**Full-size bipedal humanoid robot: product brief**

**Who and why**
- Research groups and pilot plants want an adult-sized electric robot that walks, runs and gets over obstacles, to develop motion control and carry light tools.
- It works where people work, so it must fit their doors and aisles.

**Volume and cost**
- 100 a year.
- Build cost aim: €70,000 each. Tooling must pay for itself within the first 100.

**Size and mass**
- Standing height 1.5 to 1.9 m; at most 600 mm wide with the arms down.
- Mass 64.5 kg with batteries.

**Performance**
- 31 driven axes, 48 V supply.
- Vaults a waist-high obstacle on one hand: 1,000 N upward on that hand.
- Rises from a deep squat on one leg.
- Carries 3 kg per hand at arm's length. A plain closed hand is enough at delivery; customers fit their own tools to the bolt pattern of ISO 9409-1-31.5-4-M5.

**Use and safety**
- Indoors, dry, 0 to 35 °C.
- The computers stay on during a battery change of up to 5 minutes.
- One person standing behind the robot can cut power to all drives; the computers keep logging.
- It can be hung from a hoist for set-up.
- No cable outside the body where it could snag.
- A customer can exchange a failed joint drive with hand tools.

**How we make things**
- We are a small-lot robot builder with our own machine shop, printing room and board assembly. Regional suppliers offer casting, moulding, sheet metal, welding, gear cutting, grinding, heat treatment and finishing.

**Design reasoning**

**The push and the squat**

Two moments size this body: the push on one hand, and standing up on one leg. At 64.5 kg the robot weighs 633 N. My tally of the links comes to about 74 kg, so I size the legs for 725 N.

In a one-leg squat with the thigh level, the weight acts at most 445 mm from the knee, which is the distance to the hip's pitch axis: 725 × 0.445 = 323 N m. If the foot stands under the knee instead, hip pitch sees the same. Standing on one leg loads hip roll with 725 × 0.155 = 112 N m.

For the vault, the arm's posture matters more than its motors. With the forearm level, 1,000 N acts 404 mm from the elbow, and 404 N m would be too much even for a hip-sized drive. So I vault on a nearly straight arm, with the pelvis rolled 41° and the elbow bent 15°. The vertical push then has an effective arm of 78 mm about the elbow axis, 85 mm about shoulder roll and 125 mm about shoulder pitch. At 1,000 N those are also the torques in N m. The other arm axes need 5 N m or less.

**Thirty-one axes, seven drives**

I give each leg six axes, each arm seven, the waist three and the neck two. A special drive for every joint would suit each place best, but cost and repair both speak for a family. Seven sizes cover all 31.

Each drive is a closed module: a frameless motor, a planetary set, a crossed roller bearing and its own driver board. The largest motor peaks at 8.6 N m. A single planetary stage with its sun and fixed ring gives 3.23 to 1, under 28 N m. A second, slightly smaller step on the same planets drives an output ring and brings the ratio to 52.3. At 90 % efficiency that is 405 N m, which the board limits to 400.

- Hip pitch, hip roll and knee: 400 N m peak against 323, 112 and 323.
- Shoulder pitch and roll: 160 against 125 and 85. Hip yaw uses the same size.
- Elbow: 115 against 78.
- Wrist pitch and roll: 45 against 5 and 3. The rest lets the push run up to 45 mm off line.
- Shoulder yaw: 45 against 5. Forearm twist: 25 against 1.4.
- Neck: 45 each, far more than a 1 kg head needs; it shares the wrist's size.
- Waist: 150 each. Pitch needs 28, but holding the push still would need 271 at roll and 216 at yaw. I come back to this below.

Housings, hubs and flanges are turned from 7075 aluminium. Motors, gear sets, bearings and seals are bought.

**Keeping weight high in the leg**

A knee drive on the knee axis would be simplest, but it would put a 124 mm barrel at the joint, 445 mm below the hip's pitch axis. I set it 292 mm below, which cuts its swing inertia about that axis to (292/445)² = 43 %. A 45 mm crank, a link and an equal lever carry the torque down one to one.

The price is link force. At both ends of the 145° travel the crank is 17.5° from dead centre, so the lever arm shrinks to 13.5 mm and the link carries 400/0.0135 = 29.6 kN. A cheek on crank and lever therefore holds each 20 mm pin at both ends. Crank, link and cheeks are milled from 42CrMo4.

The ankle follows the same thought. One drive per axis would need a 230 N m drive at the ankle. Instead, two 115 N m drives sit in the calf and pull on the heel through rods. Together they pitch the foot with 230 N m; against each other they roll it with 183. The foot plate ends 161 mm ahead of the ankle, so the toe can press with 230/0.161 = 1,430 N, about two body weights.

**Frames, skins and cables**

There are 35 aluminium frame shapes, and all carry bores, threads or screw holes that need machining anyway. At 100 a year I mill them from billet, mostly 7075-T6, and buy no casting patterns. The upper arm is a channel, 44 mm wide. Its top sees 126 N m in the vault: 126,000/7,300 mm³ = 17 MPa, so stiffness rules there.

The skin has 54 different painted shapes. Even at €8,000 a mould, moulding would add €4,320 to each of the first hundred robots. Sintered PA12 with a 2 mm wall needs no moulds.

Every module is hollow. Two power cores and a bus pair run from board to board, mostly through the shafts, with a keyed socket at each board's rim. A printed clamp at each tail keeps twist off the solder. The leg cables need slack for the waist, so they hang in tied loops inside the belt.

A 48 V, 15 Ah pack slides onto a blind-mate connector in the torso. A 33 V, 3 Ah reserve always stands ready on the same rail. The two computers draw 175 W, so its 99 W h would run them for 34 minutes.

**Putting it together**

Each module is built on the bench. The pelvis takes the hip and waist drives, then the legs, built as units. Torso, head and arms follow. Tails are threaded before the next joint closes, and the shells go on as each section is finished. To change a drive, one removes the shells there, unplugs it and undoes the screws at housing and flange; tails in the hollow shafts make this slower in mid-limb.

**Verdicts**

- Height: met, 1,691 mm of 1,500 to 1,900 (932 to the hip axis, 616 to the neck's nodding axis, 143 to the crown).
- Width: met, 523 mm of 600, over the elbow caps.
- Mass: missed. The tally is about 74 kg against 64.5; the legs alone are 35.6. Drives and frames throughout the robot must shed 9.5 kg and what the changes below add; where has to be worked out.
- 31 axes at 48 V: met, 2 × 13 + 3 + 2.
- Walking and running: not shown; torques and speeds over a stride must be set against the drives'.
- Vault: missed as a steady hold. The arm drives suffice in the chosen posture, but waist roll and yaw fall short by 121 and 66 N m. The trunk's own inertia takes part of a short push; whether a timed vault gets by is to be tested. So is the arm's sway, which I estimate at 7.5 mm. In that posture the right foot hangs 247 mm below the hand; how the legs clear the obstacle is still to be planned. Waist roll and yaw must get the hip's 400 N m drive, in a larger waist frame and with power cores and a fuse to match; how that frame fits into the belt has to be worked out.
- One-leg rise: the drives have the torque, at peak only; the knee's lasting torque is 145 N m. To be tested.
- 3 kg per hand: the shoulder needs about 32 N m with the arm level and can hold 62. Waist pitch bears both arms, 64 of the 69 it can hold, so the trunk's balance has to be worked out. Arm deflection is to be tested.
- Tool pattern: met. The bracket has four M5 threads on 31.5 mm, a 20 mm centring bore and a 5 mm pin hole; with plain holes there, a tool would need threads of its own. The fist hangs on the same threads. Its screws go up through holes in the knuckles and across the hollow fist, so it takes a long hex key that grips them. Pillars to guide them would add about 35 g far out on the wrist.
- Battery change: the reserve covers 5 minutes for the computers with the drives off. Standing, those may draw 30 A more: 3 Ah/35 A is 5.1 minutes, too near, and 35 A is over the 30 A that the reserve can give lastingly, so their limit must come down; the change itself is to be tested.
- Stop: a red button on the back, 1.33 m up. Its two contacts each open one bank of the main switch, and the computers stay on. Response is to be tested.
- Hoist: each of the two eyes is rated at 140 kg; the deck under them is to be proof-loaded.
- Cables: missed at the waist, where some cross the open gap between abdomen and belt, and at the knee, where the ankle drives' cable passes the shell's open slot. Elsewhere they run inside; a sweep of every joint must show that none is pinched. Bellows must cover both open places; their room at full bend has to be worked out. The status lamp sits on the belt's front, because from inside the belt it would shine out only through the gap that the bellows closes.
- 35 °C: three fans and open vents suit a dry room; temperatures are to be tested, as are the packs and the gears' grease at 0 °C.
- Drive exchange by hand tools: missed at the knee, where a pressed link pin must be drawn before all of the drive's flange screws can be reached, and at elbow and wrist pitch, where the fork's second cheek is pressed onto a bearing bonded to the drive. Those cheeks must get jacking screws, and the tails' plugs, too wide for the shafts, contacts that unlatch. Elsewhere to be tested. A taper that a screw tightens and frees must hold the link pin; its strength has to be worked out.
- Cost: not costed; parts and hours must be summed against €70,000, with the seal moulds spread over the first 100. Seven drive sizes, billet frames and mould-free shells serve it.

One more weakness can't stay. There are no brakes, so the robot sinks when the drives lose power, and set-up belongs on the hoist. It could land on whoever pressed the stop, so the leg and waist drives need spring-applied brakes, whose size and mass have to be worked out. In mid-stride it would still topple, so a radio stop must work from beyond its fall; where its receiver and aerial go has to be worked out.

None of the changes that I call for above is in the model that follows yet; I hold back its release until all of them are.

design.py (build123d, millimetres) builds the pieces and their assembly, and ends with product, the parts list, where each made piece names the folder of its shop programs. Its other words: bodies: what moves as one, the first standing still; joins: how the copies of a body hold; joints: a tree, each at 0 in the pose drawn; loops: pins that close a linkage; couples: gears, screws, belts and cables; cables: drawn only; order: each copy with the way it comes from, and how far; show: about six seconds of the product at work; stands: false if it is held, hung or bolted down; yearly: how many are made in a year; spec: the ratings, loads, sizes and flows of such a product; drives: what moves each axis; tools: tool points with their payload; balances: it walks, flies, swims or balances. Part 1 of 5:

FILE: design.py
import math
from bisect import bisect
from collections import defaultdict, namedtuple
from functools import cache
from itertools import accumulate

from build123d import *


# ---------------------------------------------------------------- skeleton
# Every link is drawn upright: X forward, Y left, Z up, its origin on its own axis.
HIP_Y, HIP_DROP = 155, 70
THIGH, SHANK, KNEE_SETBACK, ANKLE_HEIGHT = 375, 425, 20, 62
WAIST_X, WAIST_ROLL_Z, WAIST_RISE = 20, 163, 42
SHOULDER_Y, SHOULDER_Z = 210, 262
UPPER_ARM, ELBOW_AHEAD, FOREARM, WRIST, HAND = 260, 20, 200, 64, 140
NECK_Z = 411  # the head's nodding axis above the waist's
LEFT, RIGHT = 1, -1
SIDES = {"left": LEFT, "right": RIGHT}

PELVIS_HEIGHT, PELVIS_YAW, PELVIS_ROLL, PELVIS_PITCH = 775.9, -54, 41, 32
POSE = {
    "waist yaw": 1, "waist roll": 10, "waist pitch": -2, "neck yaw": -34, "neck pitch": -2,
    "right hip pitch": -74, "right hip roll": 0, "right hip yaw": -1, "right knee": 65, "right ankle pitch": 0, "right ankle roll": -10,
    "right shoulder pitch": 9, "right shoulder roll": -43, "right shoulder yaw": -33, "right elbow": -15, "right forearm twist": -3, "right wrist pitch": -14, "right wrist roll": 2,
    "left hip pitch": -54, "left hip roll": 4, "left hip yaw": 4, "left knee": 79, "left ankle pitch": 22, "left ankle roll": -4,
    "left shoulder pitch": 26, "left shoulder roll": 25, "left shoulder yaw": 10, "left elbow": -47, "left forearm twist": 0, "left wrist pitch": -11, "left wrist roll": -2,
}
X, Y, Z = (1, 0, 0), (0, 1, 0), (0, 0, 1)

# Each axis: the link it is on, the link it moves, where it lies on the first, its direction, its range from upright.
AXES = {
    "waist yaw": ("pelvis", "belt", (WAIST_X, 0, 0), Z, (-150, 150)),
    "waist roll": ("belt", "waist", (0, 0, WAIST_ROLL_Z), X, (-25, 25)),
    "waist pitch": ("waist", "torso", (0, 0, WAIST_RISE), Y, (-25, 50)),
    "neck yaw": ("torso", "neck", (0, 0, NECK_Z), Z, (-80, 80)),
    "neck pitch": ("neck", "head", (0, 0, 0), Y, (-30, 30)),
}
for side, hand in SIDES.items():
    for axis, on, moves, at, way, span in (
        ("hip pitch", "pelvis", "hip", (0, hand * HIP_Y, 0), Y, (-130, 60)),
        ("hip roll", "hip", "hip fork", (0, 0, -HIP_DROP), X, sorted((-25 * hand, 100 * hand))),
        ("hip yaw", "hip fork", "thigh", (0, 0, 0), Z, (-90, 90)),
        ("knee", "thigh", "shank", (-KNEE_SETBACK, 0, -THIGH), Y, (0, 145)),
        ("ankle pitch", "shank", "ankle cross", (KNEE_SETBACK, 0, -SHANK), Y, (-40, 50)),
        ("ankle roll", "ankle cross", "foot", (0, 0, 0), X, (-25, 25)),
        ("shoulder pitch", "torso", "shoulder", (0, hand * SHOULDER_Y, SHOULDER_Z), Y, (-165, 165)),
        ("shoulder roll", "shoulder", "shoulder fork", (0, 0, 0), X, sorted((-15 * hand, 165 * hand))),
        ("shoulder yaw", "shoulder fork", "upper arm", (0, 0, 0), Z, (-150, 150)),
        ("elbow", "upper arm", "elbow fork", (ELBOW_AHEAD, 0, -UPPER_ARM), Y, (-140, 0)),
        ("forearm twist", "elbow fork", "forearm", (-ELBOW_AHEAD, 0, 0), Z, (-150, 150)),
        ("wrist pitch", "forearm", "wrist", (0, 0, -FOREARM), Y, (-70, 70)),
        ("wrist roll", "wrist", "hand", (0, 0, -WRIST), X, (-45, 45)),
    ):
        AXES[f"{side} {axis}"] = (on if on in ("pelvis", "torso") else f"{side} {on}", f"{side} {moves}", at, way, span)

FRAME = {"pelvis": Pos(0, 0, PELVIS_HEIGHT) * Rot(Z=PELVIS_YAW) * Rot(X=PELVIS_ROLL) * Rot(Y=PELVIS_PITCH)}
for axis, (on, moves, at, way, span) in AXES.items():
    FRAME[moves] = FRAME[on] * Location(at, way, POSE[axis])


# ---------------------------------------------------------------- drawing aids
SKETCH = {X: Plane.YZ, Y: Plane.XZ, Z: Plane.XY}  # the plane square to each axis
FAR = 600


def back(way):
    return tuple(-v for v in way)


def outline(*wheels):
    """The face inside a band laid anticlockwise round wheels (u, v, r); r = 0 is a corner, r < 0 a hollow bend."""
    if len(wheels) == 1:
        return Face(Wire.make_circle(wheels[0][2], Plane((*wheels[0][:2], 0))))
    runs, edges = [], []
    for (u, v, r), (p, q, s) in zip(wheels, wheels[1:] + wheels[:1]):
        lean = math.atan2(q - v, p - u) - math.acos((r - s) / math.hypot(p - u, q - v))
        out = Vector(math.cos(lean), math.sin(lean))
        runs.append((Vector(u, v) + out * r, Vector(p, q) + out * s))
    for (a, b), (c, _) in zip(runs, runs[1:] + runs[:1]):
        edges.append(Edge.make_line(a, b))
        if (c - b).length > 1e-6:
            edges.append(Edge.make_tangent_arc(b, b - a, c))
    return Face(Wire(edges))


def oblong(u0, u1, v0, v1, r=0):
    return [(u0 + r, v0 + r, r), (u1 - r, v0 + r, r), (u1 - r, v1 - r, r), (u0 + r, v1 - r, r)]


def sketch(axis, at):
    """The sketch plane square to an axis, at that coordinate."""
    return SKETCH[axis].offset(-at if axis == Y else at)


def slab(wheels, axis, start, end, edge=0):
    """An outline drawn out along an axis, its rims rounded by edge."""
    solid = Solid.extrude(sketch(axis, start) * outline(*wheels), Vector(axis) * (end - start))
    rims = solid.edges().group_by(Axis((0, 0, 0), axis))
    return solid.fillet(edge, rims[0] + rims[-1]) if edge > 0 else solid


def block(x0=-FAR, x1=FAR, y0=-FAR, y1=FAR, z0=-FAR, z1=FAR):
    return Solid.make_box(x1 - x0, y1 - y0, z1 - z0, Plane((x0, y0, z0)))


def peg(d, at, way, length):
    return Solid.make_cylinder(d / 2, length, Plane(at, z_dir=way))


def spun(points, at=(0, 0, 0), way=Z):
    """A profile of (radius, height) turned about a line."""
    face = Face(Wire.make_polygon([(r, 0, z) for r, z in points]))
    return Solid.revolve(face, 360, Axis.Z).moved(Plane(at, z_dir=way).location)


def section(x, y0, y1, z0, z1, n, mid):
    """The outline across X at x. n: 2 an ellipse, 3 full, 6 nearly square, above and below mid."""
    y, half, edges = (y0 + y1) / 2, (y1 - y0) / 2, []
    for high, power in zip((z1 - mid, z0 - mid), n):
        turns = [k * math.pi / 200 for k in range(201)]
        rise = [abs(math.sin(t)) ** (2 / power) if 0 < k < 200 else 0 for k, t in enumerate(turns)]
        fine = [(y + half * math.copysign(abs(math.cos(t)) ** (2 / power), math.cos(t)), mid + high * r) for t, r in zip(turns, rise)]
        run = [0, *accumulate(math.dist(a, b) for a, b in zip(fine, fine[1:]))]
        spots = [(bisect(run, s := run[-1] * k / 12) - 1, s) for k in range(1, 12)]
        points = [fine[0], *([a + (b - a) * (s - run[i]) / (run[i + 1] - run[i]) for a, b in zip(fine[i], fine[i + 1])] for i, s in spots), fine[-1]]
        ways = [Vector(0, 0, math.copysign(run[-1] / 12, way * high)) for way in (1, -1)]
        edges.append(Edge.make_spline([Vector(x, *p) for p in points], ways, parameters=list(range(13)), scale=False))
    return Wire(edges)


def rounded(row, depth, how):
    """Rows that close an end over depth: as a "dome", or "flat" with an edge of that radius."""
    x, y0, y1, z0, z1, n, mid = row
    y, out = (y0 + y1) / 2, []
    for f in (0.12, 0.2, 0.3, 0.4, 0.5, 0.6, 0.7, 0.8, 0.87, 0.93, 0.97, 0.99, 1):
        keep, edge = (f, 0) if how == "dome" else (1, abs(depth) * (1 - f))
        out.append((x + depth * (1 - math.sqrt(1 - f * f)), y + (y0 - y) * keep + edge, y + (y1 - y) * keep - edge,
                    mid + (z0 - mid) * keep + edge, mid + (z1 - mid) * keep - edge, n, mid))
    return out


def even(rows):
    """Rows that close up toward the ends, on curves that pass through the given ones and never overshoot them."""
    flat = [(*r[:5], *(r[5] if isinstance(r[5], tuple) else (r[5], r[5])), r[6]) for r in rows]
    steps = [math.hypot(b[0] - a[0], max(abs(v - u) for u, v in zip(a[1:5], b[1:5]))) for a, b in zip(flat, flat[1:])]
    rates = [[(v - u) / h for u, v in zip(a, b)] for a, b, h in zip(flat, flat[1:], steps)]
    slopes = [rates[0], *([2 * p * q / (p + q) if p * q > 0 else 0 for p, q in zip(a, b)] for a, b in zip(rates, rates[1:])), rates[-1]]
    out, count = [], min(max(round(sum(steps) / 12), 14), 32)
    for i in range(count):
        s, k = sum(steps) * (i / (count - 1) - 0.11 * math.sin(math.tau * i / (count - 1))), 0
        while k < len(steps) - 1 and s > steps[k]:
            s, k = s - steps[k], k + 1
        t, h = s / steps[k], steps[k]
        r = [(1 + 2 * t) * (1 - t) ** 2 * a + t * (1 - t) ** 2 * h * p + t * t * (3 - 2 * t) * b + t * t * (t - 1) * h * q
             for a, b, p, q in zip(flat[k], flat[k + 1], slopes[k], slopes[k + 1])]
        out.append((*r[:5], (r[5], r[6]), r[7]))
    return out


def body(rows, wall=0, start=None, end=None, at=Plane.XY):
    """A smooth solid along X through rows (x, y0, y1, z0, z1, n, mid); with wall, the room inside it, which runs past an open end."""
    if wall:
        near = [(rows[max(k - 1, 0)], rows[min(k + 1, len(rows) - 1)]) for k in range(len(rows))]
        rows = [(r[0], *(r[i] + wall * math.hypot(1, (b[i] - a[i]) / (b[0] - a[0])) * (1 if i % 2 else -1) for i in range(1, 5)), *r[5:])
                for r, (a, b) in zip(rows, near)]
    for way, how in ((1, start), (-1, end)):
        first, *rest = rows[::way]
        first = (first[0] + way * (wall if how else -bool(wall)), *first[1:])
        rows = ((rounded(first, way * max(how[0] - wall, 1), how[1]) if how else [first]) + rest)[::way]
    return Solid.make_loft([at * section(*r) for r in even(rows)])


def limb(rows, wall=0, **ends):
    """An upright body through rows (z, back, front, right, left, n)."""
    return body([(*r, 0) for r in rows], wall, at=Plane((0, 0, 0), Z, Y), **ends)


def trunk(rows, wall=0, **ends):
    """An upright body, alike left and right, through rows (z, back, front, half width, n)."""
    return body([(z, -half, half, rear, front, n, (rear + front) / 2) for z, rear, front, half, n in rows], wall, at=Plane((0, 0, 0), Z, X), **ends)


# ---------------------------------------------------------------- the skin: each link's outer body, or with a wall the room inside it
WALL, SEAM = 2, 0.2  # shell wall; half the gap between two shells
HEAD_CENTRE = (10, 0, 61)
HEAD_ROWS = [(-40, -30, 86, 50, 2.1), (-2, -45, 88, 59, 2.1), (12, -58, 90, 68, 2.1), (36, -70, 93, 78, 2), (144, -74, 94, 82, 2)]
HEAD_PODS = [(10, 78, 64), (77, 42, 66)]  # microphone pods, one of each on either side
TORSO_ROWS = [(26, -60, 46, 72, 3.5), (64, -88, 74, 102, 4.5), (120, -98, 93, 112, (4.5, 4)), (190, -104, 107, 121, (4.6, 3.4)), (240, -104, 112, 125, (4.4, 3.2)),
              (266, -102, 109, 126, (4, 3.2)), (290, -97, 97, 125, (3.4, 3.2)), (310, -88, 82, 121, 3), (321, -77, 68, 114, 2.8), (332, -52, 42, 94, 2.5)]
CHEST_CREASE = (268, -101.8, 111, 126, (4, 3.2))  # where the chest's front breaks back toward the collar
PACK_HUMP = (-110, 74, 60.2, 175.5)  # the battery door stands out over the main pack: its face, half width, bottom and top
SHOULDER_FACE, NECK_TOP, NECK_R = 139, 380, 33
BELT_ROWS = [(88.5, -128, 93, 90, (5.5, 3)), (115, -130, 94, 103, (4.8, 3)), (145, -131, 95, 113, (4.6, 2.9)), (187, -133, 97, 121, (5, 2.8))]
BELT_DIP = (10, 8)  # from this x on, the belt's rim falls forward by these degrees, so that the chest clears it in a bow to one side
PELVIS_HALF, PELVIS_TOP, PELVIS_R, PELVIS_FRONT = 88.5, 77.5, 66, 78
PELVIS_FAN_X, FAN_HOOD = -64.5, (-96, 33)  # the hip drives' fan stands in a hood on the pelvis's back: the hood's face and half side
HIP_BARREL, HIP_FRONT, HIP_BACK, HIP_INNER = 64.5, 43, -46, -64.7
HIP_SEAM, HIP_COVER_SEAM, TONGUE_R, TONGUE_FACE = -84, -2, 43, 67
HIP_SKIRT_ROWS = [(HIP_SEAM + SEAM, -56, 68, -55, 55, 2.8), (-40, -53, 65, -55, 55, 3.2)]
KNEE_DRIVE_Z, KNEE_CAP_FACE, KNEE_R, KNEE_HALF = -222, -77, 36, 50
THIGH_ROWS = [(-375, -50, 12, -47, 49, 5), (-335, -46, 38, -49, 50.5, 4.4), (-280, -56, 60, -58, 52, 3.8), (KNEE_DRIVE_Z, -68, 70, -68, 55, 3.7),
              (-160, -64, 71, -70, 57, 3), (-120, -58, 70, -62, 56, 2.8), (HIP_SEAM - SEAM, -56, 68, -55, 55, 2.8)]
SHANK_ROWS = [(-396, 1, 42, -26, 26, 4.5), (-350, -1, 47, -27, 27, 4), (-290, -4, 57, -32, 32, 3.4), (-240, -14, 70, -44, 44, 3.6), (-190, -23, 78, -51, 51, 5),
              (-100, -31, 70, -51, 51, 5), (-66, -22, 64, -48, 48, 4.6), (-28, 4, 52, -31, 31, 3.4)]
SOLE_TOP = 5 - ANKLE_HEIGHT
SHOE_ROWS = [(-76, -34, 34, -78, -28, 3, -54), (-25, -35, 35, -78, -27, 3, -54), (15, -37, 37, -88, -20, 2.8, -54), (54, -46, 46, -103, -5, 2.5, -54),
             (176, -53, 53, -103, -5, 2.5, -54)]
SHOULDER_BARREL, SHOULDER_FRONT, SHOULDER_BACK = 51, 29, -48
ARM_SEAM, ARM_TONGUE_R, ARM_TONGUE_FACE = -128, 37, 50
SHOULDER_FORK_ROWS = [(ARM_SEAM + SEAM, -37.5, 38, -37.5, 37.5, 2), (-95, -39, 42, -39, 39, 2.1), (-62, -40.5, 48, -39.5, 39.5, 2.5), (-25, -40.5, 49, -40, 40, 3)]
UPPER_ARM_ROWS = [(-262, -24, 34, -33, 33, 5), (-215, -28, 35, -33.4, 33.4, 3.6), (-170, -34, 36, -35, 35, 2.4), (ARM_SEAM - SEAM, -37.5, 38, -37.5, 37.5, 2)]
ELBOW_BARREL, ELBOW_HALF, ELBOW_FACE = 44, 33.8, 50
FOREARM_SEAM = -125
ELBOW_FORK_ROWS = [(FOREARM_SEAM + SEAM, -51, 11, -31, 31, 2), (-108, -52.5, 12.5, -32.5, 32.5, 2), (-94, -52.5, 12.5, -32.5, 32.5, 2), (-76, -52.5, 12.5, -36, 36, 2.2),
                   (-57, -53, 14, -45.5, 45.5, 3.1), (-28, -49, 20, -48, 48, 4.5), (0, -34, 32, -48, 48, 5)]
WRIST_BARREL, WRIST_HALF, WRIST_FACE, CUFF_FACE = 31, 27.7, 40, 41
FOREARM_ROWS = [(-200, -24, 24, -39.5, 39.5, 5), (-178, -27, 27, -39.5, 39.5, 5), (-157, -29, 29, -39, 39, 4.2), (-141, -30, 30, -34, 34, 2.6), (FOREARM_SEAM - SEAM, -31, 31, -31, 31, 2)]
HAND_FLANGE = -42
THUMB_ROWS = [(0, -11, 11, -14, 14, 2, 0), (28, -13, 13, -15, 15, 2.2, 0), (62, -11, 11, -12, 12, 2.2, 0)]
FIST_ROWS = [(-HAND, -40, 40, -34, 30, 3.5), (-104, -41, 40, -31, 33, 3.2), (-72, -34, 33, -28, 29, 2.6), (HAND_FLANGE, -29, 29, -28, 28, 2.1)]


@cache
def head_skin(wall=0):
    return trunk(HEAD_ROWS, wall, start=(22, "dome"), end=(83, "dome"))


@cache
def torso_skin(wall=0):
    neck = spun([(0, 318), (66 - wall, 318), (46 - wall, 336), (37 - wall, 348), (NECK_R - wall, 362), (NECK_R - wall, NECK_TOP + wall), (0, NECK_TOP + wall)])
    pod = [(0, 95), (68 - wall, 95), (64 - wall, 126), (55 - wall, SHOULDER_FACE - wall), (0, SHOULDER_FACE - wall)]
    apron = slab([(0, 0, 57 - wall)], Y, wall - 50, 50 - wall, 8 - wall)
    face, half, low, high = PACK_HUMP
    hump = slab(oblong(wall - half, half - wall, low + wall, high - wall, 9 - wall), X, face + wall, -50, 4 - wall)
    if wall:
        chest = trunk(TORSO_ROWS, wall, end=(1, "flat"))
    else:
        chest = trunk(TORSO_ROWS[:5] + [CHEST_CREASE]).fuse(trunk([CHEST_CREASE] + TORSO_ROWS[6:], end=(1, "flat")))
    return chest.fuse(neck, apron, hump, *(spun(pod, (0, 0, SHOULDER_Z - 1), (0, hand, 0)) for hand in (LEFT, RIGHT)))


@cache
def belt_skin(wall=0):
    dip = Pos(BELT_DIP[0], 0, BELT_ROWS[-1][0] - wall) * Rot(Y=BELT_DIP[1]) * block(-20, 120, -150, 150, 0, 40)
    return trunk(BELT_ROWS, wall, start=(8, "flat"), end=(6, "flat")).cut(dip)


@cache
def pelvis_skin(wall=0):
    side = [(0, 0, PELVIS_R - wall), (PELVIS_FRONT - 34, -46, 34 - wall), (PELVIS_FRONT - 8, PELVIS_TOP - 8, 8 - wall), (-52, PELVIS_TOP - 8, 8 - wall)]
    plan = [(-90, -100, 0), (58, -100, 8 - wall), (PELVIS_FRONT - 28, -40, 30 - wall), (PELVIS_FRONT - 28, 40, 30 - wall), (58, 100, 8 - wall), (-90, 100, 0)]
    crotch = [(y, z, 6 - wall) for y, z in ((-63, -104), (63, -104), (94, -44), (94, 130), (-94, 130), (-94, -44))]
    half = FAN_HOOD[1] - wall
    hood = slab(oblong(-half, half, -half, half, 6 - wall), X, FAN_HOOD[0] + wall, -40, 3 - wall)
    return (slab(side, Y, wall - PELVIS_HALF, PELVIS_HALF - wall, 4 - wall) & slab(plan, Z, -100, 100) & slab(crotch, X, -130, 130).rotate(Axis.Y, -45)).fuse(hood)


@cache
def hip_skin(wall=0):
    """The left one: a barrel round the roll drive, drawn out into a hood over the pitch flange."""
    drop = slab([(0, -HIP_DROP, HIP_BARREL - wall), (HIP_INNER + 16, 26, 16 - wall)], X, HIP_BACK + wall, HIP_FRONT - wall, 4 - wall)
    return drop & slab([(-18, 8, 30 - wall), (-60, -150, 0), (60, -150, 0), (15, 8, 30 - wall)], Y, -70, 70)


@cache
def hip_fork_skin(wall=0):
    tongue = slab([(0, 0, TONGUE_R - wall), (-TONGUE_R + 6, HIP_SEAM - 12, 6 - wall), (TONGUE_R - 6, HIP_SEAM - 12, 6 - wall)], X, 20, TONGUE_FACE - wall, 9 - wall)
    return limb(HIP_SKIRT_ROWS, wall).fuse(tongue & block(z0=HIP_SEAM + SEAM - wall))


@cache
def thigh_skin(wall=0):
    """The left one, with the knee drive's bulge on its inner side."""
    drive = (0, KNEE_DRIVE_Z, 66 - wall)
    bulge = slab([drive, (0, KNEE_DRIVE_Z + 64, 14 - wall), drive, (0, KNEE_DRIVE_Z - 64, 14 - wall)], Y, KNEE_CAP_FACE + wall, -10, 4 - wall)
    knee = slab([(-KNEE_SETBACK, -THIGH, KNEE_R - wall)], Y, wall - KNEE_HALF, KNEE_HALF - wall, 8 - wall)
    return limb(THIGH_ROWS, wall).fuse(bulge, knee)


@cache
def shank_skin(wall=0):
    return limb(SHANK_ROWS, wall)


@cache
def shoe_skin(wall=0):
    return body(SHOE_ROWS, wall, start=(30, "dome"), end=(78, "dome"))


@cache
def shoulder_skin(wall=0):
    """The left one: a barrel round the roll drive, with a neck to the pitch flange."""
    side = outline(*corners((SHOULDER_BACK + wall, 0), (SHOULDER_FRONT - wall, 0)), (SHOULDER_FRONT - 4, SHOULDER_BARREL - 4, 4 - wall),
                   (-7, SHOULDER_BARREL - 30, 30 - wall), (SHOULDER_BACK + 4, F.d / 2, 4 - wall))
    barrel = Solid.revolve(side, 360, Axis.X).rotate(Axis.X, -90)
    return barrel.fuse(slab(oblong(-43 + wall, 28.5 - wall, -29 + wall, 29 - wall, 6 - wall), Y, SHOULDER_FACE - SHOULDER_Y + 1.4 - wall, -20))


@cache
def shoulder_fork_skin(wall=0):
    tongue = slab([(0, 0, ARM_TONGUE_R - wall), (0, -42, 30 - wall)], X, 10, ARM_TONGUE_FACE - wall, 6 - wall)
    return limb(SHOULDER_FORK_ROWS, wall).fuse(tongue)


@cache
def upper_arm_skin(wall=0):
    barrel = slab([(ELBOW_AHEAD, -UPPER_ARM, ELBOW_BARREL - wall)], Y, -ELBOW_HALF - wall, ELBOW_HALF + wall)
    return limb(UPPER_ARM_ROWS, wall).fuse(barrel)


@cache
def elbow_fork_skin(wall=0):
    return limb(ELBOW_FORK_ROWS, wall).fuse(slab([(0, 0, 38 - wall)], Y, wall - ELBOW_FACE, ELBOW_FACE - wall, 8 - wall))


@cache
def forearm_skin(wall=0):
    return limb(FOREARM_ROWS, wall).fuse(slab([(0, -FOREARM, 28 - wall)], Y, wall - WRIST_FACE, WRIST_FACE - wall, 5 - wall))


@cache
def wrist_skin(wall=0):
    pitch = slab([(0, 0, WRIST_BARREL - wall)], Y, -WRIST_HALF - wall, WRIST_HALF + wall)
    roll = slab([(0, -WRIST, WRIST_BARREL - wall)], X, -33 + wall, WRIST_HALF - wall, 3 - wall)
    return pitch.fuse(roll, slab(oblong(-31 + wall, 27.2 - wall, -27 + wall, 27 - wall, 5 - wall), Z, -WRIST + 8, -8))


@cache
def cuff_skin(wall=0):
    side = [(0, 0, 28 - wall), (-13, HAND_FLANGE - 4, 5 - wall), (13, HAND_FLANGE - 4, 5 - wall)]
    return slab(side, X, 15, CUFF_FACE - wall, 4 - wall) & block(x0=WRIST_HALF + 0.5 - wall, z0=HAND_FLANGE + 5.3 - wall)


@cache
def fist_skin(wall=0):
    """The right one: its palm looks toward +Y."""
    if wall:
        return limb(FIST_ROWS[:-1] + [(HAND_FLANGE - 12, -30, 30, -28, 28, 2.2)], wall, start=(16, "flat"))
    thumb = body(THUMB_ROWS, start=(12, "dome"), end=(11, "dome"), at=Plane((12, 22, -68), (-0.15, 0.3, -1), (1, 0, -0.15)))
    return limb(FIST_ROWS, start=(16, "flat")).fuse(thumb)


# ---------------------------------------------------------------- holes and standard parts
PITCH = {2: 0.4, 2.5: 0.45, 3: 0.5, 4: 0.7, 5: 0.8, 6: 1, 8: 1.25}
CLEARANCE = {2: 2.4, 2.5: 2.9, 3: 3.4, 4: 4.5, 5: 5.5, 6: 6.6, 8: 8.4}
CAP_HEAD = {2: 3.8, 2.5: 4.5, 3: 5.5, 4: 7, 5: 8.5, 6: 10, 8: 13}  # ISO 4762
KEY = {2: 1.5, 2.5: 2, 3: 2.5, 4: 3, 5: 4, 6: 5, 8: 6}
CAP, BUTTON, SUNK = "ISO4762", "ISO7380", "ISO10642"  # socket screws by their heads
HEADS = {CAP: "Cap", BUTTON: "Button", SUNK: "Countersunk"}
SUNK_HEAD, POINT = 2.24, 0.18  # ISO 10642 head per thread size; a 140 degree drill's point per diameter
SLIP, BOND, PRESS, BEARING_PRESS, SHANK_PRESS = 0.04, 0.05, 0.03, 0.012, 0.008  # a pilot's play, a glued seat's play; the interference of a press fit, of a bearing in its seat, and on its k5 shank
LEAD_IN, DOWEL_PLAY, SHRINK = 0.3, 0.02, 0.0035  # SHRINK: a shrink fit's interference per diameter
HUB_PLAY = 0.1  # round a flange's dowels in the hardened output ring; retaining compound fills it
PASS_PLAY = 0.1  # round a dowel that passes through an end cap, which its spigot centres
RUN, FINE_PITCH = 0.025, 0.5  # RUN: how much a pin that runs in a bush is under size, f7 to ISO 3547
Bore = namedtuple("Bore", "kind at way d depth thread sink", defaults=(0, 0))  # way points into the metal


def drill(at, way, d, depth):
    return Bore("drill", at, way, d, depth)


def clear(at, way, m, depth):
    return drill(at, way, CLEARANCE[m], depth)


def ream(at, way, d, depth):
    """A reamed hole with a lead-in. The widest ones get theirs when the edges are broken."""
    return Bore("ream", at, way, d, depth, sink=(d + 2 * LEAD_IN) * (d < 19))


def ream_blind(at, way, d, depth):
    """The drill runs on past the reamer."""
    return ream(at, way, d, depth + 1.5)._replace(thread=depth + 0.5)


def drill_size(hole):
    if hole.kind == "tap":
        return round(hole.d - PITCH[hole.d], 2)
    return round(math.ceil(hole.d * 10) / 10 - (0.3 if hole.d > 5 else 0.2), 1) if hole.kind == "ream" else hole.d


def countersink(at, way, m, depth, below=0):
    return Bore("drill", at, way, CLEARANCE[m], depth, sink=SUNK_HEAD * m + 2 * below)


HOLE_FOR = {CAP: clear, BUTTON: clear, SUNK: countersink}


def tap(at, way, m, grip):
    """A blind thread for a screw that goes in by grip: tap and drill each run on by a pitch and a half or more."""
    run_out = math.ceil(16 * PITCH[m]) / 10
    return Bore("tap", at, way, m, grip + 2 * run_out, grip + run_out)


def tap_through(at, way, m, depth):
    return Bore("tap", at, way, m, depth, depth)


def circle(count, d, first=0):
    """Points (u, v) on a bolt circle."""
    return [(d / 2 * math.cos(a), d / 2 * math.sin(a)) for a in (math.radians(first + 360 * k / count) for k in range(count))]


def drilled(blank, holes):
    """The piece with its holes. It keeps its blank and its hole list for the programs."""
    cutters = []
    for hole in holes:
        r, core = hole.d / 2, drill_size(hole) / 2
        side = [(hole.sink / 2, -0.5), (hole.sink / 2, 0), (r, hole.sink / 2 - r)] if hole.sink else [(r, -1)]
        if 0 < hole.thread < hole.depth:
            side += [(r, hole.thread), (core, hole.thread), (core, hole.depth), (0, hole.depth + 2 * POINT * core)]
        else:
            end = hole.depth + 0.5 * (hole.kind != "seat")
            side += [(r, end), (0, end)]
        cutters.append(spun([(0, side[0][1]), *side], hole.at, hole.way))
    with BuildPart() as piece:
        add(blank)
        if cutters:
            add(cutters, mode=Mode.SUBTRACT)
    result = piece.part
    result.blank, result.holes = blank, holes
    return result


def turned(profile, holes=()):
    """A piece turned about Z from its half section of (radius, z)."""
    with BuildPart() as piece:
        with BuildSketch(Plane.XZ):
            Polygon(*profile, align=None)
        revolve(axis=Axis.Z)
    result = drilled(piece.part, holes) if holes else piece.part
    result.profile, result.holes = profile, holes
    return result


def make_ring(bore, d, top, bottom):
    return turned([(bore / 2, bottom), (d / 2, bottom), (d / 2, top), (bore / 2, top)])


def make_screw(standard, m, length):
    r, tip = m / 2, [(0, -length), (0.38 * m, -length), (m / 2, 0.12 * m - length)]
    head, top, key = {
        CAP: ([(r, 0), (CAP_HEAD[m] / 2, 0), (CAP_HEAD[m] / 2, 0.9 * m), (CAP_HEAD[m] / 2 - 0.1 * m, m)], m, KEY[m]),
        BUTTON: ([(r, 0), (0.875 * m, 0), (0.875 * m, 0.1 * m), (0.7 * m, 0.38 * m), (0.42 * m, 0.55 * m)], 0.55 * m, 0.63 * m),
        SUNK: ([(r, r - SUNK_HEAD * r), (SUNK_HEAD * r, 0)], 0, 0.65 * m),
    }[standard]
    with BuildPart() as screw:
        add(spun([*tip, *head, (0, top)]))
        with BuildSketch(Plane.XY.offset(top)):
            RegularPolygon(key / 2, 6, major_radius=False)
        extrude(amount=-0.4 * m, mode=Mode.SUBTRACT)
    return screw.part


def make_dowel(d, length):
    return turned([(0, 0), (0.4 * d, 0), (d / 2, 0.1 * d), (d / 2, length - 0.1 * d), (0.4 * d, length), (0, length)])


# ---------------------------------------------------------------- the joint modules
# A module lies along Z with its output face at z = 0 and its back toward -Z. Its plugs go in through slots along +X and -X.
Motor = namedtuple("Motor", "d stack length gap_d bore rim slots poles rated peak rpm stator_g rotor_g")
Roller = namedtuple("Roller", "bore d width pitch roller clamp static outer_g inner_g")  # clamp: its clamp ring's thickness; static: its rating in kN
Core = namedtuple("Core", "tube_bore tube sun bearing bearing_d journal front front_d key pilot board_r board_hole code_d ledge lead lead_r plug socket tail_r clamp_r")
Bolts = namedtuple("Bolts", "count m d first skip", defaults=((),))
Pins = namedtuple("Pins", "count d length")
LARGE = Core(12, 14, 17, "6803", 26, 20, "6704", 27, 10, 18, 31, 18, 22, 24.5, 2.6, 27.5, 21.5, 13.5, 17, 12.4)  # its slots take an XT60 2+2 plug, 20 x 8
SMALL = Core(8, 9, 12, "6801", 21, 15, "6702", 21, 6, 12, 18.5, 12, 18, 14, 1.5, 16, 10, 7, 12, 8.4)
PROUD, FLANGE_DEPTH, CLAMP_GAP, LAND, PILOT_HEIGHT, AIR_GAP = 1, 4, 0.15, 1.3, 2, 0.6
FLOOR, SPIGOT, SENSOR_GAP, BOARD, CAP_DEPTH, LID, ROTOR_BEARING, FRONT_BEARING = 2, 6.5, 3, 1.6, 13, 1.5, 5, 4
SLOT_DEPTH, RADIAL_BACK, RADIAL_SINK, DOWEL_PROUD = 6.5, 4, 0.3, 4.5
BOARD_SCREW_ANGLES, LEAD_ANGLES = (90, 270), (308, 232, 128)
CODE_GAP, CODE_RING, SENSOR_REACH = 0.2, 1.3, 1.9  # an encoder ring's gap to the board; the output ring's thickness; from a ring's rim to the middle of its chip
HEAD_FRONT, HEAD_REAR, BACK_DOWEL_PROUD, REAR_GRIP = -8, -21, 4, 4.5
GEAR_COVER, STEP_GAP, END_PLAY, OVERHANG = 0.7, 0.6, 0.3, 0.5  # END_PLAY: beside the planets; OVERHANG: of the magnets over the stack
KEY_SIDE, KEY_SUNK = 2, 1.2  # DIN 6885 A, 2 x 2
TRUNK, BRANCH, USB, LAY = 3.2, 2, 2.5, 0.57  # the outside of a PTFE core of 4 and of 1.5 mm2, and of a USB cable; how far the bus pair lies beside two cores, per core
TAIL_CLAMP, CLAMP_SCREW_Y, CLAMP_PILOT, SQUEEZE = (4, 3.8), 12, 1.6, 0.1  # a tail clamp's width and thickness; how far it presses into the tail
Pivot = namedtuple("Pivot", "bearing bore d width")  # the second bearing of a forked joint, behind its module
PIVOT_LID, PIVOT_GAP, PIVOT_LIP = 3.5, 1, 1


class Teeth(namedtuple("Teeth", "module sun planet step count rim plate")):
    """A two-ring planetary set. The sun drives the planets, which roll in the fixed ring; their second, smaller step drives the output ring.
    rim: the output ring's wall; plate: the thickness of the carrier's two plates."""

    @property
    def fixed(self):
        return self.sun + 2 * self.planet

    @property
    def output(self):
        return self.sun + self.planet + self.step

    @property
    def ratio(self):
        return round((1 + self.fixed / self.sun) / (1 - self.fixed * self.step / (self.output * self.planet)), 2)

    @property
    def efficiency(self):
        return 0.9 if self.ratio < 60 else 0.85

    def r(self, teeth):
        return self.module * teeth / 2


class Module:
    """Its link holds it by the shoulder behind its nose; or, from behind, by a head; or, if it has no ring of screws, by screws into its wall."""

    def __init__(self, name, core, d, nose_d, motor, roller, teeth, gear, gear_d, gear_g, pins, peak, output, dowels, rear, ring=None, grip=0, radial=(), head_d=0, back_dowels=None, pivot=None):
        self.name, self.core, self.d, self.nose_d, self.head_d, self.motor, self.roller = name, core, d, nose_d, head_d, motor, roller
        self.teeth, self.gear_d, self.gear_g, self.pins, self.peak = teeth, gear_d, gear_g, pins, peak  # peak: the torque that the driver board limits it to
        self.output, self.dowels, self.rear, self.back_dowels, self.radial = output, dowels, rear, back_dowels, radial
        self.ring, self.grip, self.pivot = ring, grip, pivot  # grip: how far the link's screws go into the housing
        self.r = (d - SLIP * bool(head_d)) / 2
        self.collar_d, self.seal_d, self.thread_d = math.floor(roller.pitch - 2.5), math.ceil(roller.pitch + 2.5), roller.d + 1
        self.lip_z = -PROUD - roller.clamp
        self.shoulder_z = self.lip_z - roller.width
        self.mount_z, self.sense = (HEAD_REAR, -1) if head_d else (self.shoulder_z, 1)
        self.flange_z = self.lip_z - FLANGE_DEPTH
        self.land_z, self.land_r = self.shoulder_z - LAND, min(roller.d / 2 - 2, gear_d / 2 - 1.2)
        self.carrier_z = self.shoulder_z - 3
        self.gear_z = self.shoulder_z - gear
        self.winding = (motor.length - motor.stack) / 2
        self.stack_z = self.gear_z - 0.5 - self.winding
        self.stack_end = self.stack_z - motor.stack
        self.floor_z = self.stack_end - self.winding - 1
        self.bearing_z = self.floor_z - FLOOR + 0.8 + ROTOR_BEARING
        self.dish_z = self.gear_z - END_PLAY - teeth.plate  # the fixed ring's cover is dished into the winding, and holds the rotor's front bearing
        self.front_z = self.dish_z - FRONT_BEARING
        self.hub_z = min(self.front_z - 0.5, self.stack_z - motor.stack / 2 + 3)
        self.key_z, self.seat_d = (self.hub_z + self.bearing_z) / 2, core.journal - 1
        self.end_z = self.floor_z - SPIGOT
        self.board_z = self.floor_z - FLOOR - SENSOR_GAP
        self.lid_z = self.floor_z - CAP_DEPTH
        self.length = LID - self.lid_z
        self.cable_z = self.lid_z + SLOT_DEPTH / 2
        self.tube_end = self.board_z - BOARD - CODE_GAP - CODE_RING
        self.rim_r = max(core.board_r + 0.5, min(rear.d / 2 - rear.m / 2 - 2, motor.d / 2 - 3))
        self.radial_z = self.end_z + RADIAL_BACK
        self.radial_length = 8 if d - motor.d <= 8 else 10
        self.pin_z, self.pin_angles = self.gear_z + pins.d / 2 + 0.8, range(0, 360, 360 // pins.count)
        self.dowel_length = 16 if core is SMALL else 18
        self.drum_r = teeth.r(teeth.output + 2.5) + teeth.rim  # the output ring's outside
        self.pin_r = min(self.r - 0.1, teeth.r(teeth.fixed + 2.5) + 0.8 + pins.length)  # the pins stop short of the fixed ring's roots
        self.orbit_r = teeth.r(teeth.sun + teeth.planet)
        self.cage_r = min(self.orbit_r + 0.6 * teeth.r(teeth.planet), motor.gap_d / 2 - 0.3)
        self.mesh_z = self.carrier_z - teeth.plate - END_PLAY
        self.face = (self.mesh_z - STEP_GAP - END_PLAY - GEAR_COVER - self.gear_z) / 2  # the width of each ring's teeth
        self.step_z = self.mesh_z - self.face - STEP_GAP


MOTOR_115 = Motor(115, 18, 31, 87, 72, 2.8, 24, 20, 3.1, 8.6, 6350, 725, 243)
MOTOR_85 = Motor(85, 10, 21, 63, 51, 2.2, 18, 20, 1.08, 3, 6700, 283, 78)
MOTOR_70 = Motor(70, 13, 23, 51, 40, 2, 18, 20, 0.9, 2.5, 3500, 215, 72)
MOTOR_70_LONG = Motor(70, 14, 24, 51, 40, 2, 18, 20, 0.97, 2.7, 6700, 227, 77)
MOTOR_60 = Motor(60, 8, 17, 43, 33, 1.8, 18, 20, 0.4, 1.12, 5000, 121, 35)
MOTOR_50 = Motor(50, 8, 16, 35, 27, 1.6, 18, 20, 0.25, 0.7, 9400, 84, 22)
ROLLER_90, ROLLER_80 = Roller(60, 90, 13, 74.2, 4.9, 3, 24.3, 173, 127), Roller(50, 80, 13, 64.3, 4.9, 3, 20.9, 157, 113)
ROLLER_65, ROLLER_55, ROLLER_41 = Roller(40, 65, 10, 52, 3.8, 2.5, 10.6, 93, 67), Roller(30, 55, 10, 42.1, 3.8, 2.5, 8.36, 71, 49), Roller(25, 41, 8, 32.7, 3, 2, 3.83, 29, 21)
# The screws of every output flange and housing are of class 12.9, or 10.9 if they are countersunk.
A = Module("A", LARGE, 124, 97, MOTOR_115, ROLLER_90, Teeth(1, 39, 24, 22, 7, 2.5, 3), 21, 96, (163, 781, 89), Pins(5, 5, 16), 400,
           Bolts(8, 6, 46, 22.5), Bolts(2, 5, 49, 90), Bolts(4, 3, 108, 45), Bolts(10, 5, 110, 18), 8, (20, 110, 200, 290))
B = Module("B", LARGE, 96, 71, MOTOR_85, ROLLER_65, Teeth(0.8, 44, 20, 19, 8, 1.7, 2), 14.5, 75, (79, 285, 49), Pins(6, 4, 12), 150,
           Bolts(6, 5, 30, 30), Bolts(2, 4, 32, 0), Bolts(4, 3, 76, 45), Bolts(12, 4, 83, 15), 6, (20, 110, 200, 290))
C = Module("C", SMALL, 78, 60, MOTOR_70, ROLLER_55, Teeth(0.8, 27, 21, 19, 6, 1.8, 2), 15.5, 62, (60, 222, 29), Pins(6, 3, 8), 115,
           Bolts(6, 5, 22, 30), Bolts(6, 3, 24, 0), Bolts(4, 3, 63, 45), Bolts(12, 4, 69, 30), 6, (65, 200, 295), pivot=Pivot("6804", 20, 32, 7))
D = Module("D", SMALL, 56, 45, MOTOR_50, ROLLER_41, Teeth(0.6, 30, 18, 17, 6, 1.2, 1.5), 13, 46, (35, 91, 19), Pins(6, 2, 6), 45,
           Bolts(6, 3, 19, 30), Bolts(3, 3, 19, 0), Bolts(4, 3, 44, 45), Bolts(18, 2.5, 50.5, 30), 4, (65, 200, 295), back_dowels=Bolts(2, 3, 44, 90), pivot=Pivot("6803", 17, 26, 5))
E = Module("E", SMALL, 72, 70, MOTOR_60, ROLLER_65, Teeth(0.7, 27, 21, 19, 6, 1.8, 1.5), 12.5, 57, (58, 182, 20), Pins(3, 3, 10), 45,
           C.output, Bolts(2, 3, 24, 0), Bolts(8, 3, 66, 0, (0, 4)), grip=7, back_dowels=Bolts(2, 3, 66, 112.5))
F = Module("F", LARGE, 78, 86, MOTOR_70_LONG, ROLLER_80, Teeth(0.7, 44, 20, 19, 8, 1.7, 2), 17, 67, (83, 312, 51), Pins(6, 3, 8), 160,
           Bolts(8, 5, 38, 0, (2, 6)), Bolts(2, 5, 38, 90), Bolts(4, 2, 73.5, 45), Bolts(8, 4, 89, 22.5), 9, (20, 110, 200, 290), head_d=97)
G = Module("G", SMALL, 60, 59, MOTOR_50, ROLLER_55, Teeth(0.6, 29, 19, 17, 6, 1.2, 1.5), 10, 48, (37, 93, 17), Pins(3, 3, 8), 25,
           Bolts(6, 4, 22, 30), E.dowels, Bolts(8, 2.5, 55, 0, (0, 4)), grip=5, back_dowels=Bolts(2, 2.5, 55, 112.5))
MODULES = A, B, C, D, E, F, G


def bolt_points(bolts):
    return [spot for k, spot in enumerate(circle(bolts.count, bolts.d, bolts.first)) if k not in bolts.skip] if bolts else []


def inward(r, angle, z):
    """The point on a module's outside, and the way from there to its axis."""
    (u, v), = circle(1, 2, angle)
    return (r * u, r * v, z), (-u, -v, 0)


def clamp_thread(m):
    """The fine thread in a housing's nose: its major and minor radius, and where it ends."""
    return m.thread_d / 2, round(m.thread_d / 2 - 0.54 * FINE_PITCH, 2), m.lip_z - 0.25


def make_housing(m):
    """The output bearing goes in from the front and the gear set from behind, each against its side of one land."""
    r, nose, c, (major, minor, threaded) = m.r, (m.nose_d - SLIP) / 2, LEAD_IN, clamp_thread(m)
    gear, bearing = (m.gear_d + BOND) / 2, (m.roller.d - BEARING_PRESS) / 2
    room, stator, widest = m.motor.d / 2 - m.motor.rim + 1, (m.motor.d + BOND) / 2, max(r, m.head_d / 2)
    step, mouth = HEAD_FRONT if m.head_d else m.shoulder_z, [(gear + c, m.gear_z), (gear, m.gear_z + c)] if room - gear > 2 * c else [(gear, m.gear_z + room - gear)]
    outside = [(nose - c, -PROUD), (nose, -PROUD - c), (nose, step), (widest - c, step), (widest, step - c), *[(widest, m.mount_z), (r, m.mount_z)] * bool(m.head_d), (r, m.end_z)]
    inside = [(stator + c, m.end_z), (stator, m.end_z + c), (stator, m.stack_z), (room, m.stack_z), (room, m.gear_z), *mouth, (gear, m.land_z),
              (m.land_r, m.land_z), (m.land_r, m.shoulder_z), (bearing, m.shoulder_z), (bearing, threaded - 1.4), (minor, threaded - 0.9), (minor, threaded), (major, threaded), (major, -PROUD)]
    holes = [tap((u, v, m.mount_z), (0, 0, -m.sense), m.ring.m, m.grip) for u, v in bolt_points(m.ring)]
    if not m.ring:
        holes += [tap((u, v, m.end_z), Z, m.rear.m, m.grip) for u, v in bolt_points(m.rear)]
        holes += [ream_blind((u, v, m.end_z), Z, m.back_dowels.m - PRESS, DOWEL_PROUD) for u, v in bolt_points(m.back_dowels)]
    holes += [countersink(*inward(r, angle, m.radial_z), 3, r - stator + 0.2, RADIAL_SINK) for angle in m.radial]
    return turned(outside + inside, holes + [ream(*inward(r, angle, m.pin_z), m.pins.d - PRESS, r - gear + 0.2) for angle in m.pin_angles])


def make_clamp_ring(m):
    """It is screwed down on the output bearing's outer ring with a pin spanner, with thread locker, and carries the seal."""
    bore, r, c = m.seal_d / 2, m.thread_d / 2, LEAD_IN
    profile = [(bore, -PROUD), (r, -PROUD), (r, m.lip_z + c), (r - c, m.lip_z), (bore + c, m.lip_z), (bore, m.lip_z + c)]
    return turned(profile, [drill((u, v, -PROUD), back(Z), 2.5 if r - bore > 5 else 1, m.roller.clamp) for u, v in circle(4, bore + r - 0.3)])


def make_flange(m):
    """It stops short of the output ring gear, so that the screws clamp the bearing's inner ring between the two."""
    bore, pilot, seat, c = (m.core.tube - PRESS) / 2, (m.core.pilot - SLIP) / 2, (m.roller.bore + 0.02) / 2, LEAD_IN
    profile = [(bore, PILOT_HEIGHT), (pilot - c, PILOT_HEIGHT), (pilot, PILOT_HEIGHT - c), (pilot, 0), (m.collar_d / 2, 0), (m.collar_d / 2, m.lip_z + c),
               (m.collar_d / 2 - c, m.lip_z), (seat, m.lip_z), (seat, m.flange_z + c), (seat - c, m.flange_z), (bore + c, m.flange_z), (bore, m.flange_z + c)]
    holes = [clear((u, v, 0), back(Z), m.output.m, -m.flange_z) for u, v in bolt_points(m.output)]
    return turned(profile, holes + [ream((u, v, 0), back(Z), m.dowels.m - PRESS, -m.flange_z) for u, v in bolt_points(m.dowels)])


def make_cable_tube(m):
    """It guards the cable, and carries the output's encoder ring behind the board. Its mouths are flared, so that they don't chafe."""
    bore, wall = m.core.tube_bore, (m.core.tube - m.core.tube_bore) / 2
    tube = make_ring(bore, m.core.tube, PILOT_HEIGHT, m.tube_end)
    result = drilled(tube, [Bore("drill", (0, 0, z), way, bore, 1, sink=bore + 1.2 * wall) for z, way in ((PILOT_HEIGHT, back(Z)), (m.tube_end, Z))])
    result.profile = tube.profile
    return result


def keyway_reach(m):
    return m.seat_d / 2 + KEY_SIDE - KEY_SUNK + 0.2


def make_rotor_hub(m):
    """It is shrunk onto the sun shaft up to a shoulder, and keyed."""
    seat, bore, boss, c = (m.motor.bore - BOND) / 2, round(m.seat_d * (1 - SHRINK), 2) / 2, m.seat_d / 2 + 2.5, LEAD_IN
    rim, front, end, tail = seat - 1.2, m.stack_z + OVERHANG, m.hub_z - 3, m.bearing_z + 0.3
    profile = [(rim, front + 0.8), (seat + 1.2, front + 0.8), (seat + 1.2, front), (seat, front), (seat, end + c), (seat - c, end), (boss, end), (boss, tail),
               (bore, tail), (bore, m.hub_z - c), (bore + c, m.hub_z), (rim, m.hub_z)]
    window = math.floor((rim - boss) * 0.65)  # six windows leave six spokes
    with BuildPart() as hub:
        add(turned(profile))
        pocket(oblong(0, keyway_reach(m), -KEY_SIDE / 2, KEY_SIDE / 2), Z, tail, m.hub_z)
    result = drilled(hub.part, [drill((u, v, m.hub_z), back(Z), window, m.hub_z - end) for u, v in circle(6, rim + boss, 30)] if window >= 5 else [])
    result.profile = profile
    return result


def make_key(core):
    with BuildPart() as key:
        with BuildSketch():
            SlotOverall(core.key, KEY_SIDE)
        extrude(amount=KEY_SIDE)
        chamfer(key.faces().sort_by(Axis.Z)[0].edges() + key.faces().sort_by(Axis.Z)[-1].edges(), 0.2)
    return key.part


def keyway_floor(m):
    return Plane((m.seat_d / 2 - KEY_SUNK, 0, m.key_z), Z, X)


def make_end_cap(m):
    r, spigot, seat, c = m.r, (m.motor.d + BOND - SLIP * (2 if m in (A, B) else 1)) / 2, (m.core.bearing_d - BEARING_PRESS) / 2, LEAD_IN
    step, floor, brim = m.end_z, m.floor_z - FLOOR, CAP_DEPTH - SPIGOT
    profile = [(seat - 1.5, floor), (seat - 1.5, floor + 0.8), (seat, floor + 0.8), (seat, m.bearing_z - c), (seat + c, m.bearing_z), (seat + 1.5, m.bearing_z),
               (seat + 1.5, m.floor_z), (spigot - c, m.floor_z), (spigot, m.floor_z - c), (spigot, step), (r, step), (r, m.lid_z + c), (r - c, m.lid_z),
               (m.rim_r, m.lid_z), (m.rim_r, m.board_z), (m.core.ledge, m.board_z), (m.core.ledge, floor)]
    with BuildPart() as cap:
        add(turned(profile))
        with BuildSketch(Plane.XY.offset(m.lid_z)):
            Rectangle(m.d + 2, m.core.plug)
        extrude(amount=SLOT_DEPTH, mode=Mode.SUBTRACT)
    spots, dowels = ([(u, v, m.lid_z) for u, v in bolt_points(bolts)] for bolts in (m.rear, m.back_dowels))
    if not m.ring:  # the link's screws and dowels pass through it, into the housing
        holes = [clear(at, Z, m.rear.m, brim) for at in spots] + [ream(at, Z, m.back_dowels.m + PASS_PLAY, brim) for at in dowels]
    elif m.rear.d > m.motor.d:
        holes = [tap_through(at, Z, m.rear.m, brim) for at in spots]
    else:
        holes = [tap(at, Z, m.rear.m, REAR_GRIP) for at in spots] + [ream_blind(at, Z, m.back_dowels.m - PRESS, DOWEL_PROUD) for at in dowels]
    holes += [tap_through((*circle(1, 2 * m.core.lead_r, a)[0], m.board_z), Z, 2, FLOOR + SENSOR_GAP) for a in BOARD_SCREW_ANGLES]
    holes += [drill((*circle(1, 2 * m.core.lead_r, a)[0], m.board_z), Z, 2 * m.core.lead, FLOOR + SENSOR_GAP) for a in LEAD_ANGLES]
    holes += [tap(*inward(spigot, a, m.radial_z), 3, m.radial_length + RADIAL_SINK - r + spigot) for a in m.radial]
    result = drilled(cap.part, holes)
    result.profile = profile
    return result


def make_lid(m):
    """Its notches lay the board's sockets open, so that plugs go in and out with the lid on."""
    with BuildPart() as lid:
        with BuildSketch():
            Circle(m.d / 2 - LEAD_IN)
            with Locations((m.d / 2, 0), (-m.d / 2, 0)):
                RectangleRounded(m.d - 2 * (m.core.board_r - m.core.socket), m.core.plug, 2, mode=Mode.SUBTRACT)
            with Locations(*bolt_points(m.rear), *bolt_points(m.back_dowels)):
                Circle(CLEARANCE[m.rear.m] / 2, mode=Mode.SUBTRACT)
            if m.d - m.rear.d < 6:  # holes so near the rim are opened out to it
                with Locations(*(Pos(u, v) * Rot(Z=math.degrees(math.atan2(v, u))) for u, v in bolt_points(m.rear) + bolt_points(m.back_dowels))):
                    Rectangle(4, CLEARANCE[m.rear.m], align=(Align.MIN, Align.CENTER), mode=Mode.SUBTRACT)
            if m is B:  # the leg cables pass straight through the waist
                RectangleRounded(m.core.board_hole - 2, m.core.board_hole + 6, 7.5, mode=Mode.SUBTRACT)
        extrude(amount=LID)
    return drilled(lid.part, [countersink((u, v, 0), Z, 2, LID) for u, v in clamp_screws(m)])


def clamp_screws(m):
    return [(-m.core.clamp_r, way * CLAMP_SCREW_Y) for way in (1, -1)]


def make_pivot_lid(m):
    """The lid of a module in a fork. A spigot centres it in the end cap, and its stub runs in the bearing of the fork's second cheek."""
    r, spigot, stub, bore, c = m.rear.d / 2 + 3.7, m.rim_r - SLIP, (m.pivot.bore - SLIP / 2) / 2, 5, LEAD_IN
    face, shoulder = LID - PIVOT_LID, LID - PIVOT_LID - PIVOT_GAP
    end = shoulder - m.pivot.width
    profile = [(bore, LID), (spigot - 1.5, LID), (spigot - 1.5, LID + 1.5), (spigot - c, LID + 1.5), (spigot, LID + 1.5 - c), (spigot, LID), (r, LID), (r, face),
               (stub + 1.2, face), (stub + 1.2, shoulder), (stub, shoulder), (stub, end + 0.5), (stub - 0.5, end), (bore, end)]
    with BuildPart() as lid:
        add(turned(profile))
        for way in (1, -1):
            pocket(pivot_notch(m, way), Z, face, LID + 2)
    holes = [countersink((u, v, face), Z, size, PIVOT_LID) for spots, size in ((bolt_points(m.rear), m.rear.m), (clamp_screws(m), 2)) for u, v in spots]
    result = drilled(lid.part, holes)
    result.profile = profile
    return result


def pivot_notch(m, way):
    return oblong(*sorted((way * (m.core.board_r - m.core.socket + 0.5), way * (m.d / 2 + 6))), -m.core.plug / 2, m.core.plug / 2, 3.2)

def make_tail_clamp(core, beside=0):
    """Two screws draw it up to the lid, and squeeze the tail between the two, so that its twist ends before its solder joints.
    core: the thickness of the tail's cores; beside: that of a further cable on either side."""
    (wide, thick), groove, half = TAIL_CLAMP, (LAY + 0.75) * core - SQUEEZE, core + beside
    with BuildPart() as clamp:
        plate(oblong(-wide / 2, wide / 2, -CLAMP_SCREW_Y, CLAMP_SCREW_Y), Z, 0, thick)
        plate(oblong(-wide / 2, wide / 2, -half - 2, half + 2), Z, 0, groove + 1.2)
        for way in (1, -1):
            plate([(0, way * CLAMP_SCREW_Y, 2.7)], Z, 0, thick)
        pocket(oblong(-half, half, -2, groove, core / 2 - 0.1), X, -wide, wide)
    return drilled(clamp.part, [drill((0, way * CLAMP_SCREW_Y, 0), Z, CLAMP_PILOT, thick) for way in (1, -1)])


def make_driver_board(core):
    """Its parts and the output's angle sensor look toward the lid; the rotor's sensor is on its underside."""
    with BuildPart() as board:
        with BuildSketch():
            Circle(core.board_r)
            Circle(core.board_hole / 2, mode=Mode.SUBTRACT)
            with Locations(*(circle(1, 2 * core.lead_r, -a)[0] for a in BOARD_SCREW_ANGLES)):
                Circle(1.1, mode=Mode.SUBTRACT)
            with Locations(*(circle(1, 2 * core.lead_r, -a)[0] for a in LEAD_ANGLES)):
                Circle(core.lead / 2 + 0.1, mode=Mode.SUBTRACT)
        extrude(amount=BOARD)
    return board.part


def make_stator(m):
    motor, r = m.motor, m.motor.d / 2
    inner, outer, edge, front, end = motor.gap_d / 2 + 1.3, r - motor.rim, 0.3 * m.winding, m.stack_z + m.winding, m.stack_end - m.winding
    with BuildPart() as stator:
        add(spun([(motor.gap_d / 2, m.stack_z), (inner, m.stack_z), (inner, front - edge), (inner + edge, front), (outer - edge, front), (outer, front - edge), (outer, m.stack_z),
                  (r, m.stack_z), (r, m.stack_end), (outer, m.stack_end), (outer, end + edge), (outer - edge, end), (inner, end), (inner, m.stack_end), (motor.gap_d / 2, m.stack_end)]))
        with Locations((0, 0, front), (0, 0, end)):
            with PolarLocations((inner + outer) / 2, motor.slots):
                Box(outer - inner + 2, 1, m.winding, mode=Mode.SUBTRACT)  # between the coils
        for angle in LEAD_ANGLES:  # three phase leads: they are stranded and can be steered into the board, and are drawn stiff
            with Locations(Rot(Z=angle)):
                with Locations((m.core.lead_r - 1.2, 0, end)):
                    Box(inner + 2.4 - m.core.lead_r, 2.4, 1.2, align=(Align.MIN, Align.CENTER, Align.MIN))
                with Locations((m.core.lead_r, 0, end)):
                    Cylinder(m.core.lead / 2, end - m.board_z + BOARD + 0.5, align=(Align.CENTER, Align.CENTER, Align.MAX))
    return stator.part


def make_magnet_ring(m):
    r = m.motor.gap_d / 2 - AIR_GAP
    with BuildPart() as rotor:
        add(make_ring(m.motor.bore, 2 * r, m.stack_z + OVERHANG, m.stack_end - OVERHANG))
        with Locations((0, 0, (m.stack_z + m.stack_end) / 2)):
            with PolarLocations(r, m.motor.poles):
                Box(r - m.motor.bore / 2, 0.5, m.motor.stack + 2 * OVERHANG, mode=Mode.SUBTRACT)  # between the magnets
    return rotor.part


def make_roller_outer(m):
    p, h, mid = m.roller.pitch / 2 + 0.25, 0.707 * m.roller.roller, (m.lip_z + m.shoulder_z) / 2
    return turned([(p, m.shoulder_z), (m.roller.d / 2, m.shoulder_z), (m.roller.d / 2, m.lip_z), (p, m.lip_z), (p, mid + h), (p + h, mid), (p, mid - h)])


def make_roller_inner(m):
    # the row of crossed rollers is drawn as one ridge on this ring
    p, h, mid = m.roller.pitch / 2, 0.707 * m.roller.roller, (m.lip_z + m.shoulder_z) / 2
    return turned([(m.roller.bore / 2, m.shoulder_z), (p - 0.25, m.shoulder_z), (p - 0.25, mid - h), (p, mid - h), (p + h, mid), (p, mid + h), (p - 0.25, mid + h),
                   (p - 0.25, m.lip_z), (m.roller.bore / 2, m.lip_z)])


def make_seal(m):
    """A thin lip seal, which the seal maker moulds to size. It is drawn as it sits, its lip spread over the flange's collar."""
    lip, r, top, bottom = m.collar_d / 2, m.seal_d / 2, -PROUD, m.lip_z + 0.4
    return turned([(lip, bottom), (lip + 0.7, bottom), (lip + 1.4, top - 0.8), (r - 0.8, top - 0.8), (r - 0.8, bottom), (r, bottom), (r, top), (lip + 0.8, top), (lip, bottom + 0.5)])


# The gear set's wheels are drawn at their pitch circles, without their teeth
def make_fixed_ring(m):
    r, pitch, inner, dish, seat, c = m.gear_d / 2, m.teeth.r(m.teeth.fixed) + 0.1, m.gear_z + GEAR_COVER, m.cage_r + END_PLAY, (m.core.front_d - BEARING_PRESS) / 2, LEAD_IN
    with BuildPart() as ring:
        add(spun([(m.drum_r + 0.3, m.land_z), (m.drum_r + 0.3, m.step_z), (pitch, m.step_z), (pitch, inner), (dish, inner), (dish, m.dish_z + 1), (seat - 1, m.dish_z + 1), (seat - 1, m.dish_z),
                  (seat, m.dish_z), (seat, m.front_z + c), (seat + c, m.front_z), (seat + 1.2, m.front_z), (seat + 1.2, m.dish_z), (dish + 0.8, m.dish_z), (dish + 0.8, m.gear_z), (r, m.gear_z), (r, m.land_z)]))
        add([peg(m.pins.d, *inward(m.pin_r, angle, m.pin_z), m.pins.length) for angle in m.pin_angles], mode=Mode.SUBTRACT)
    return ring.part


def hub_threads(m):
    return [((u, v, m.flange_z - CLAMP_GAP), (u, v, m.carrier_z)) for u, v in bolt_points(m.output)]


def make_output_ring(m):
    """The output ring gear, whose hub stands in the bearing."""
    # the planets go round on needle rollers in a free carrier, whose two plates and posts take their skew; they are drawn fast to the ring
    t, bore, top, web, rim = m.teeth, m.core.tube / 2 + 0.1, m.flange_z - CLAMP_GAP, m.land_z - 0.3, m.mesh_z - m.face
    collar, front, rear = min(m.collar_d / 2, m.drum_r), m.mesh_z + END_PLAY / 2, m.step_z - m.face - END_PLAY / 2
    with BuildPart() as ring:
        add(make_ring(2 * m.orbit_r - t.r(t.planet), 2 * m.cage_r, front + t.plate, rear - t.plate))
        for radius, mode in ((t.r(t.planet + 2) + 0.2, Mode.SUBTRACT), (0.3 * t.r(t.planet), Mode.ADD)):  # the planets' windows, and their pins
            with BuildSketch(Plane.XY.offset(front)):
                with PolarLocations(m.orbit_r, t.count):
                    Circle(radius)
            extrude(amount=rear - front, mode=mode)
        add(spun([(bore, top), (m.roller.bore / 2, top), (m.roller.bore / 2, m.shoulder_z), (collar, m.shoulder_z), *[(collar, web), (m.drum_r, web)] * (collar < m.drum_r), (m.drum_r, rim),
                  (t.r(t.output) - 0.1, rim), (t.r(t.output) - 0.1, m.carrier_z), (bore, m.carrier_z)]))
        for teeth, start, length in ((t.step, m.mesh_z, m.face + STEP_GAP), (t.planet, m.step_z, m.face)):
            with BuildSketch(Plane.XY.offset(start)):
                with PolarLocations(m.orbit_r, t.count):
                    Circle(t.r(teeth))
            extrude(amount=-length)
        if m.core is LARGE:  # the hub is hollowed inside its threads
            add(peg(m.output.d - m.output.m - 5, (0, 0, m.carrier_z + 3), Z, top - m.carrier_z), mode=Mode.SUBTRACT)
        add([peg(m.output.m, start, back(Z), top - m.carrier_z) for start, _ in hub_threads(m)], mode=Mode.SUBTRACT)
        add([peg(m.dowels.m + HUB_PLAY, (u, v, DOWEL_PROUD), back(Z), m.dowel_length + 0.5) for u, v in bolt_points(m.dowels)], mode=Mode.SUBTRACT)
    return ring.part


def make_gear_sun(m):
    """Behind its teeth it steps down to the front bearing's journal, the hub's seat and the rear bearing's shank."""
    bore, pitch, heel, end = m.core.tube / 2 + 0.25, m.teeth.r(m.teeth.sun) - 0.1, m.step_z - m.face, m.board_z + CODE_GAP
    journal, seat, shank = m.core.journal / 2, m.seat_d / 2, m.core.sun / 2
    with BuildPart() as sun:
        add(spun([(bore, m.step_z), (pitch, m.step_z), (pitch, heel), (journal + 0.7, heel), (journal + 0.7, m.dish_z), (journal, m.dish_z), (journal, m.hub_z), (seat, m.hub_z),
                  (seat, m.bearing_z), (shank, m.bearing_z), (shank, end), (bore, end)]))
        with BuildSketch(keyway_floor(m)):
            SlotOverall(m.core.key, KEY_SIDE)
        extrude(amount=KEY_SIDE, mode=Mode.SUBTRACT)
    return sun.part


def make_ball_outer(bore, d, width):
    return make_ring(bore + 3, d, width, 0)


def make_ball_inner(bore, width, press=SHANK_PRESS):
    return make_ring(bore - press, bore + 2.9, width, 0)


def make_rotor_code_ring(core):
    """It has the motor's poles, and lies level with its chip, which finds 45 to 70 mT."""
    return make_ring(core.sun + BOND, core.code_d, SENSOR_GAP - CODE_GAP, CODE_GAP)


def make_output_code_ring(core):
    """It has two poles, and lies level with its chip, on the board's other side: 90 mT radially and 25 along the rim. What each chip sees of the other's ring is calibrated out."""
    return make_ring(core.tube + BOND, core.board_hole + 2, CODE_RING, 0)
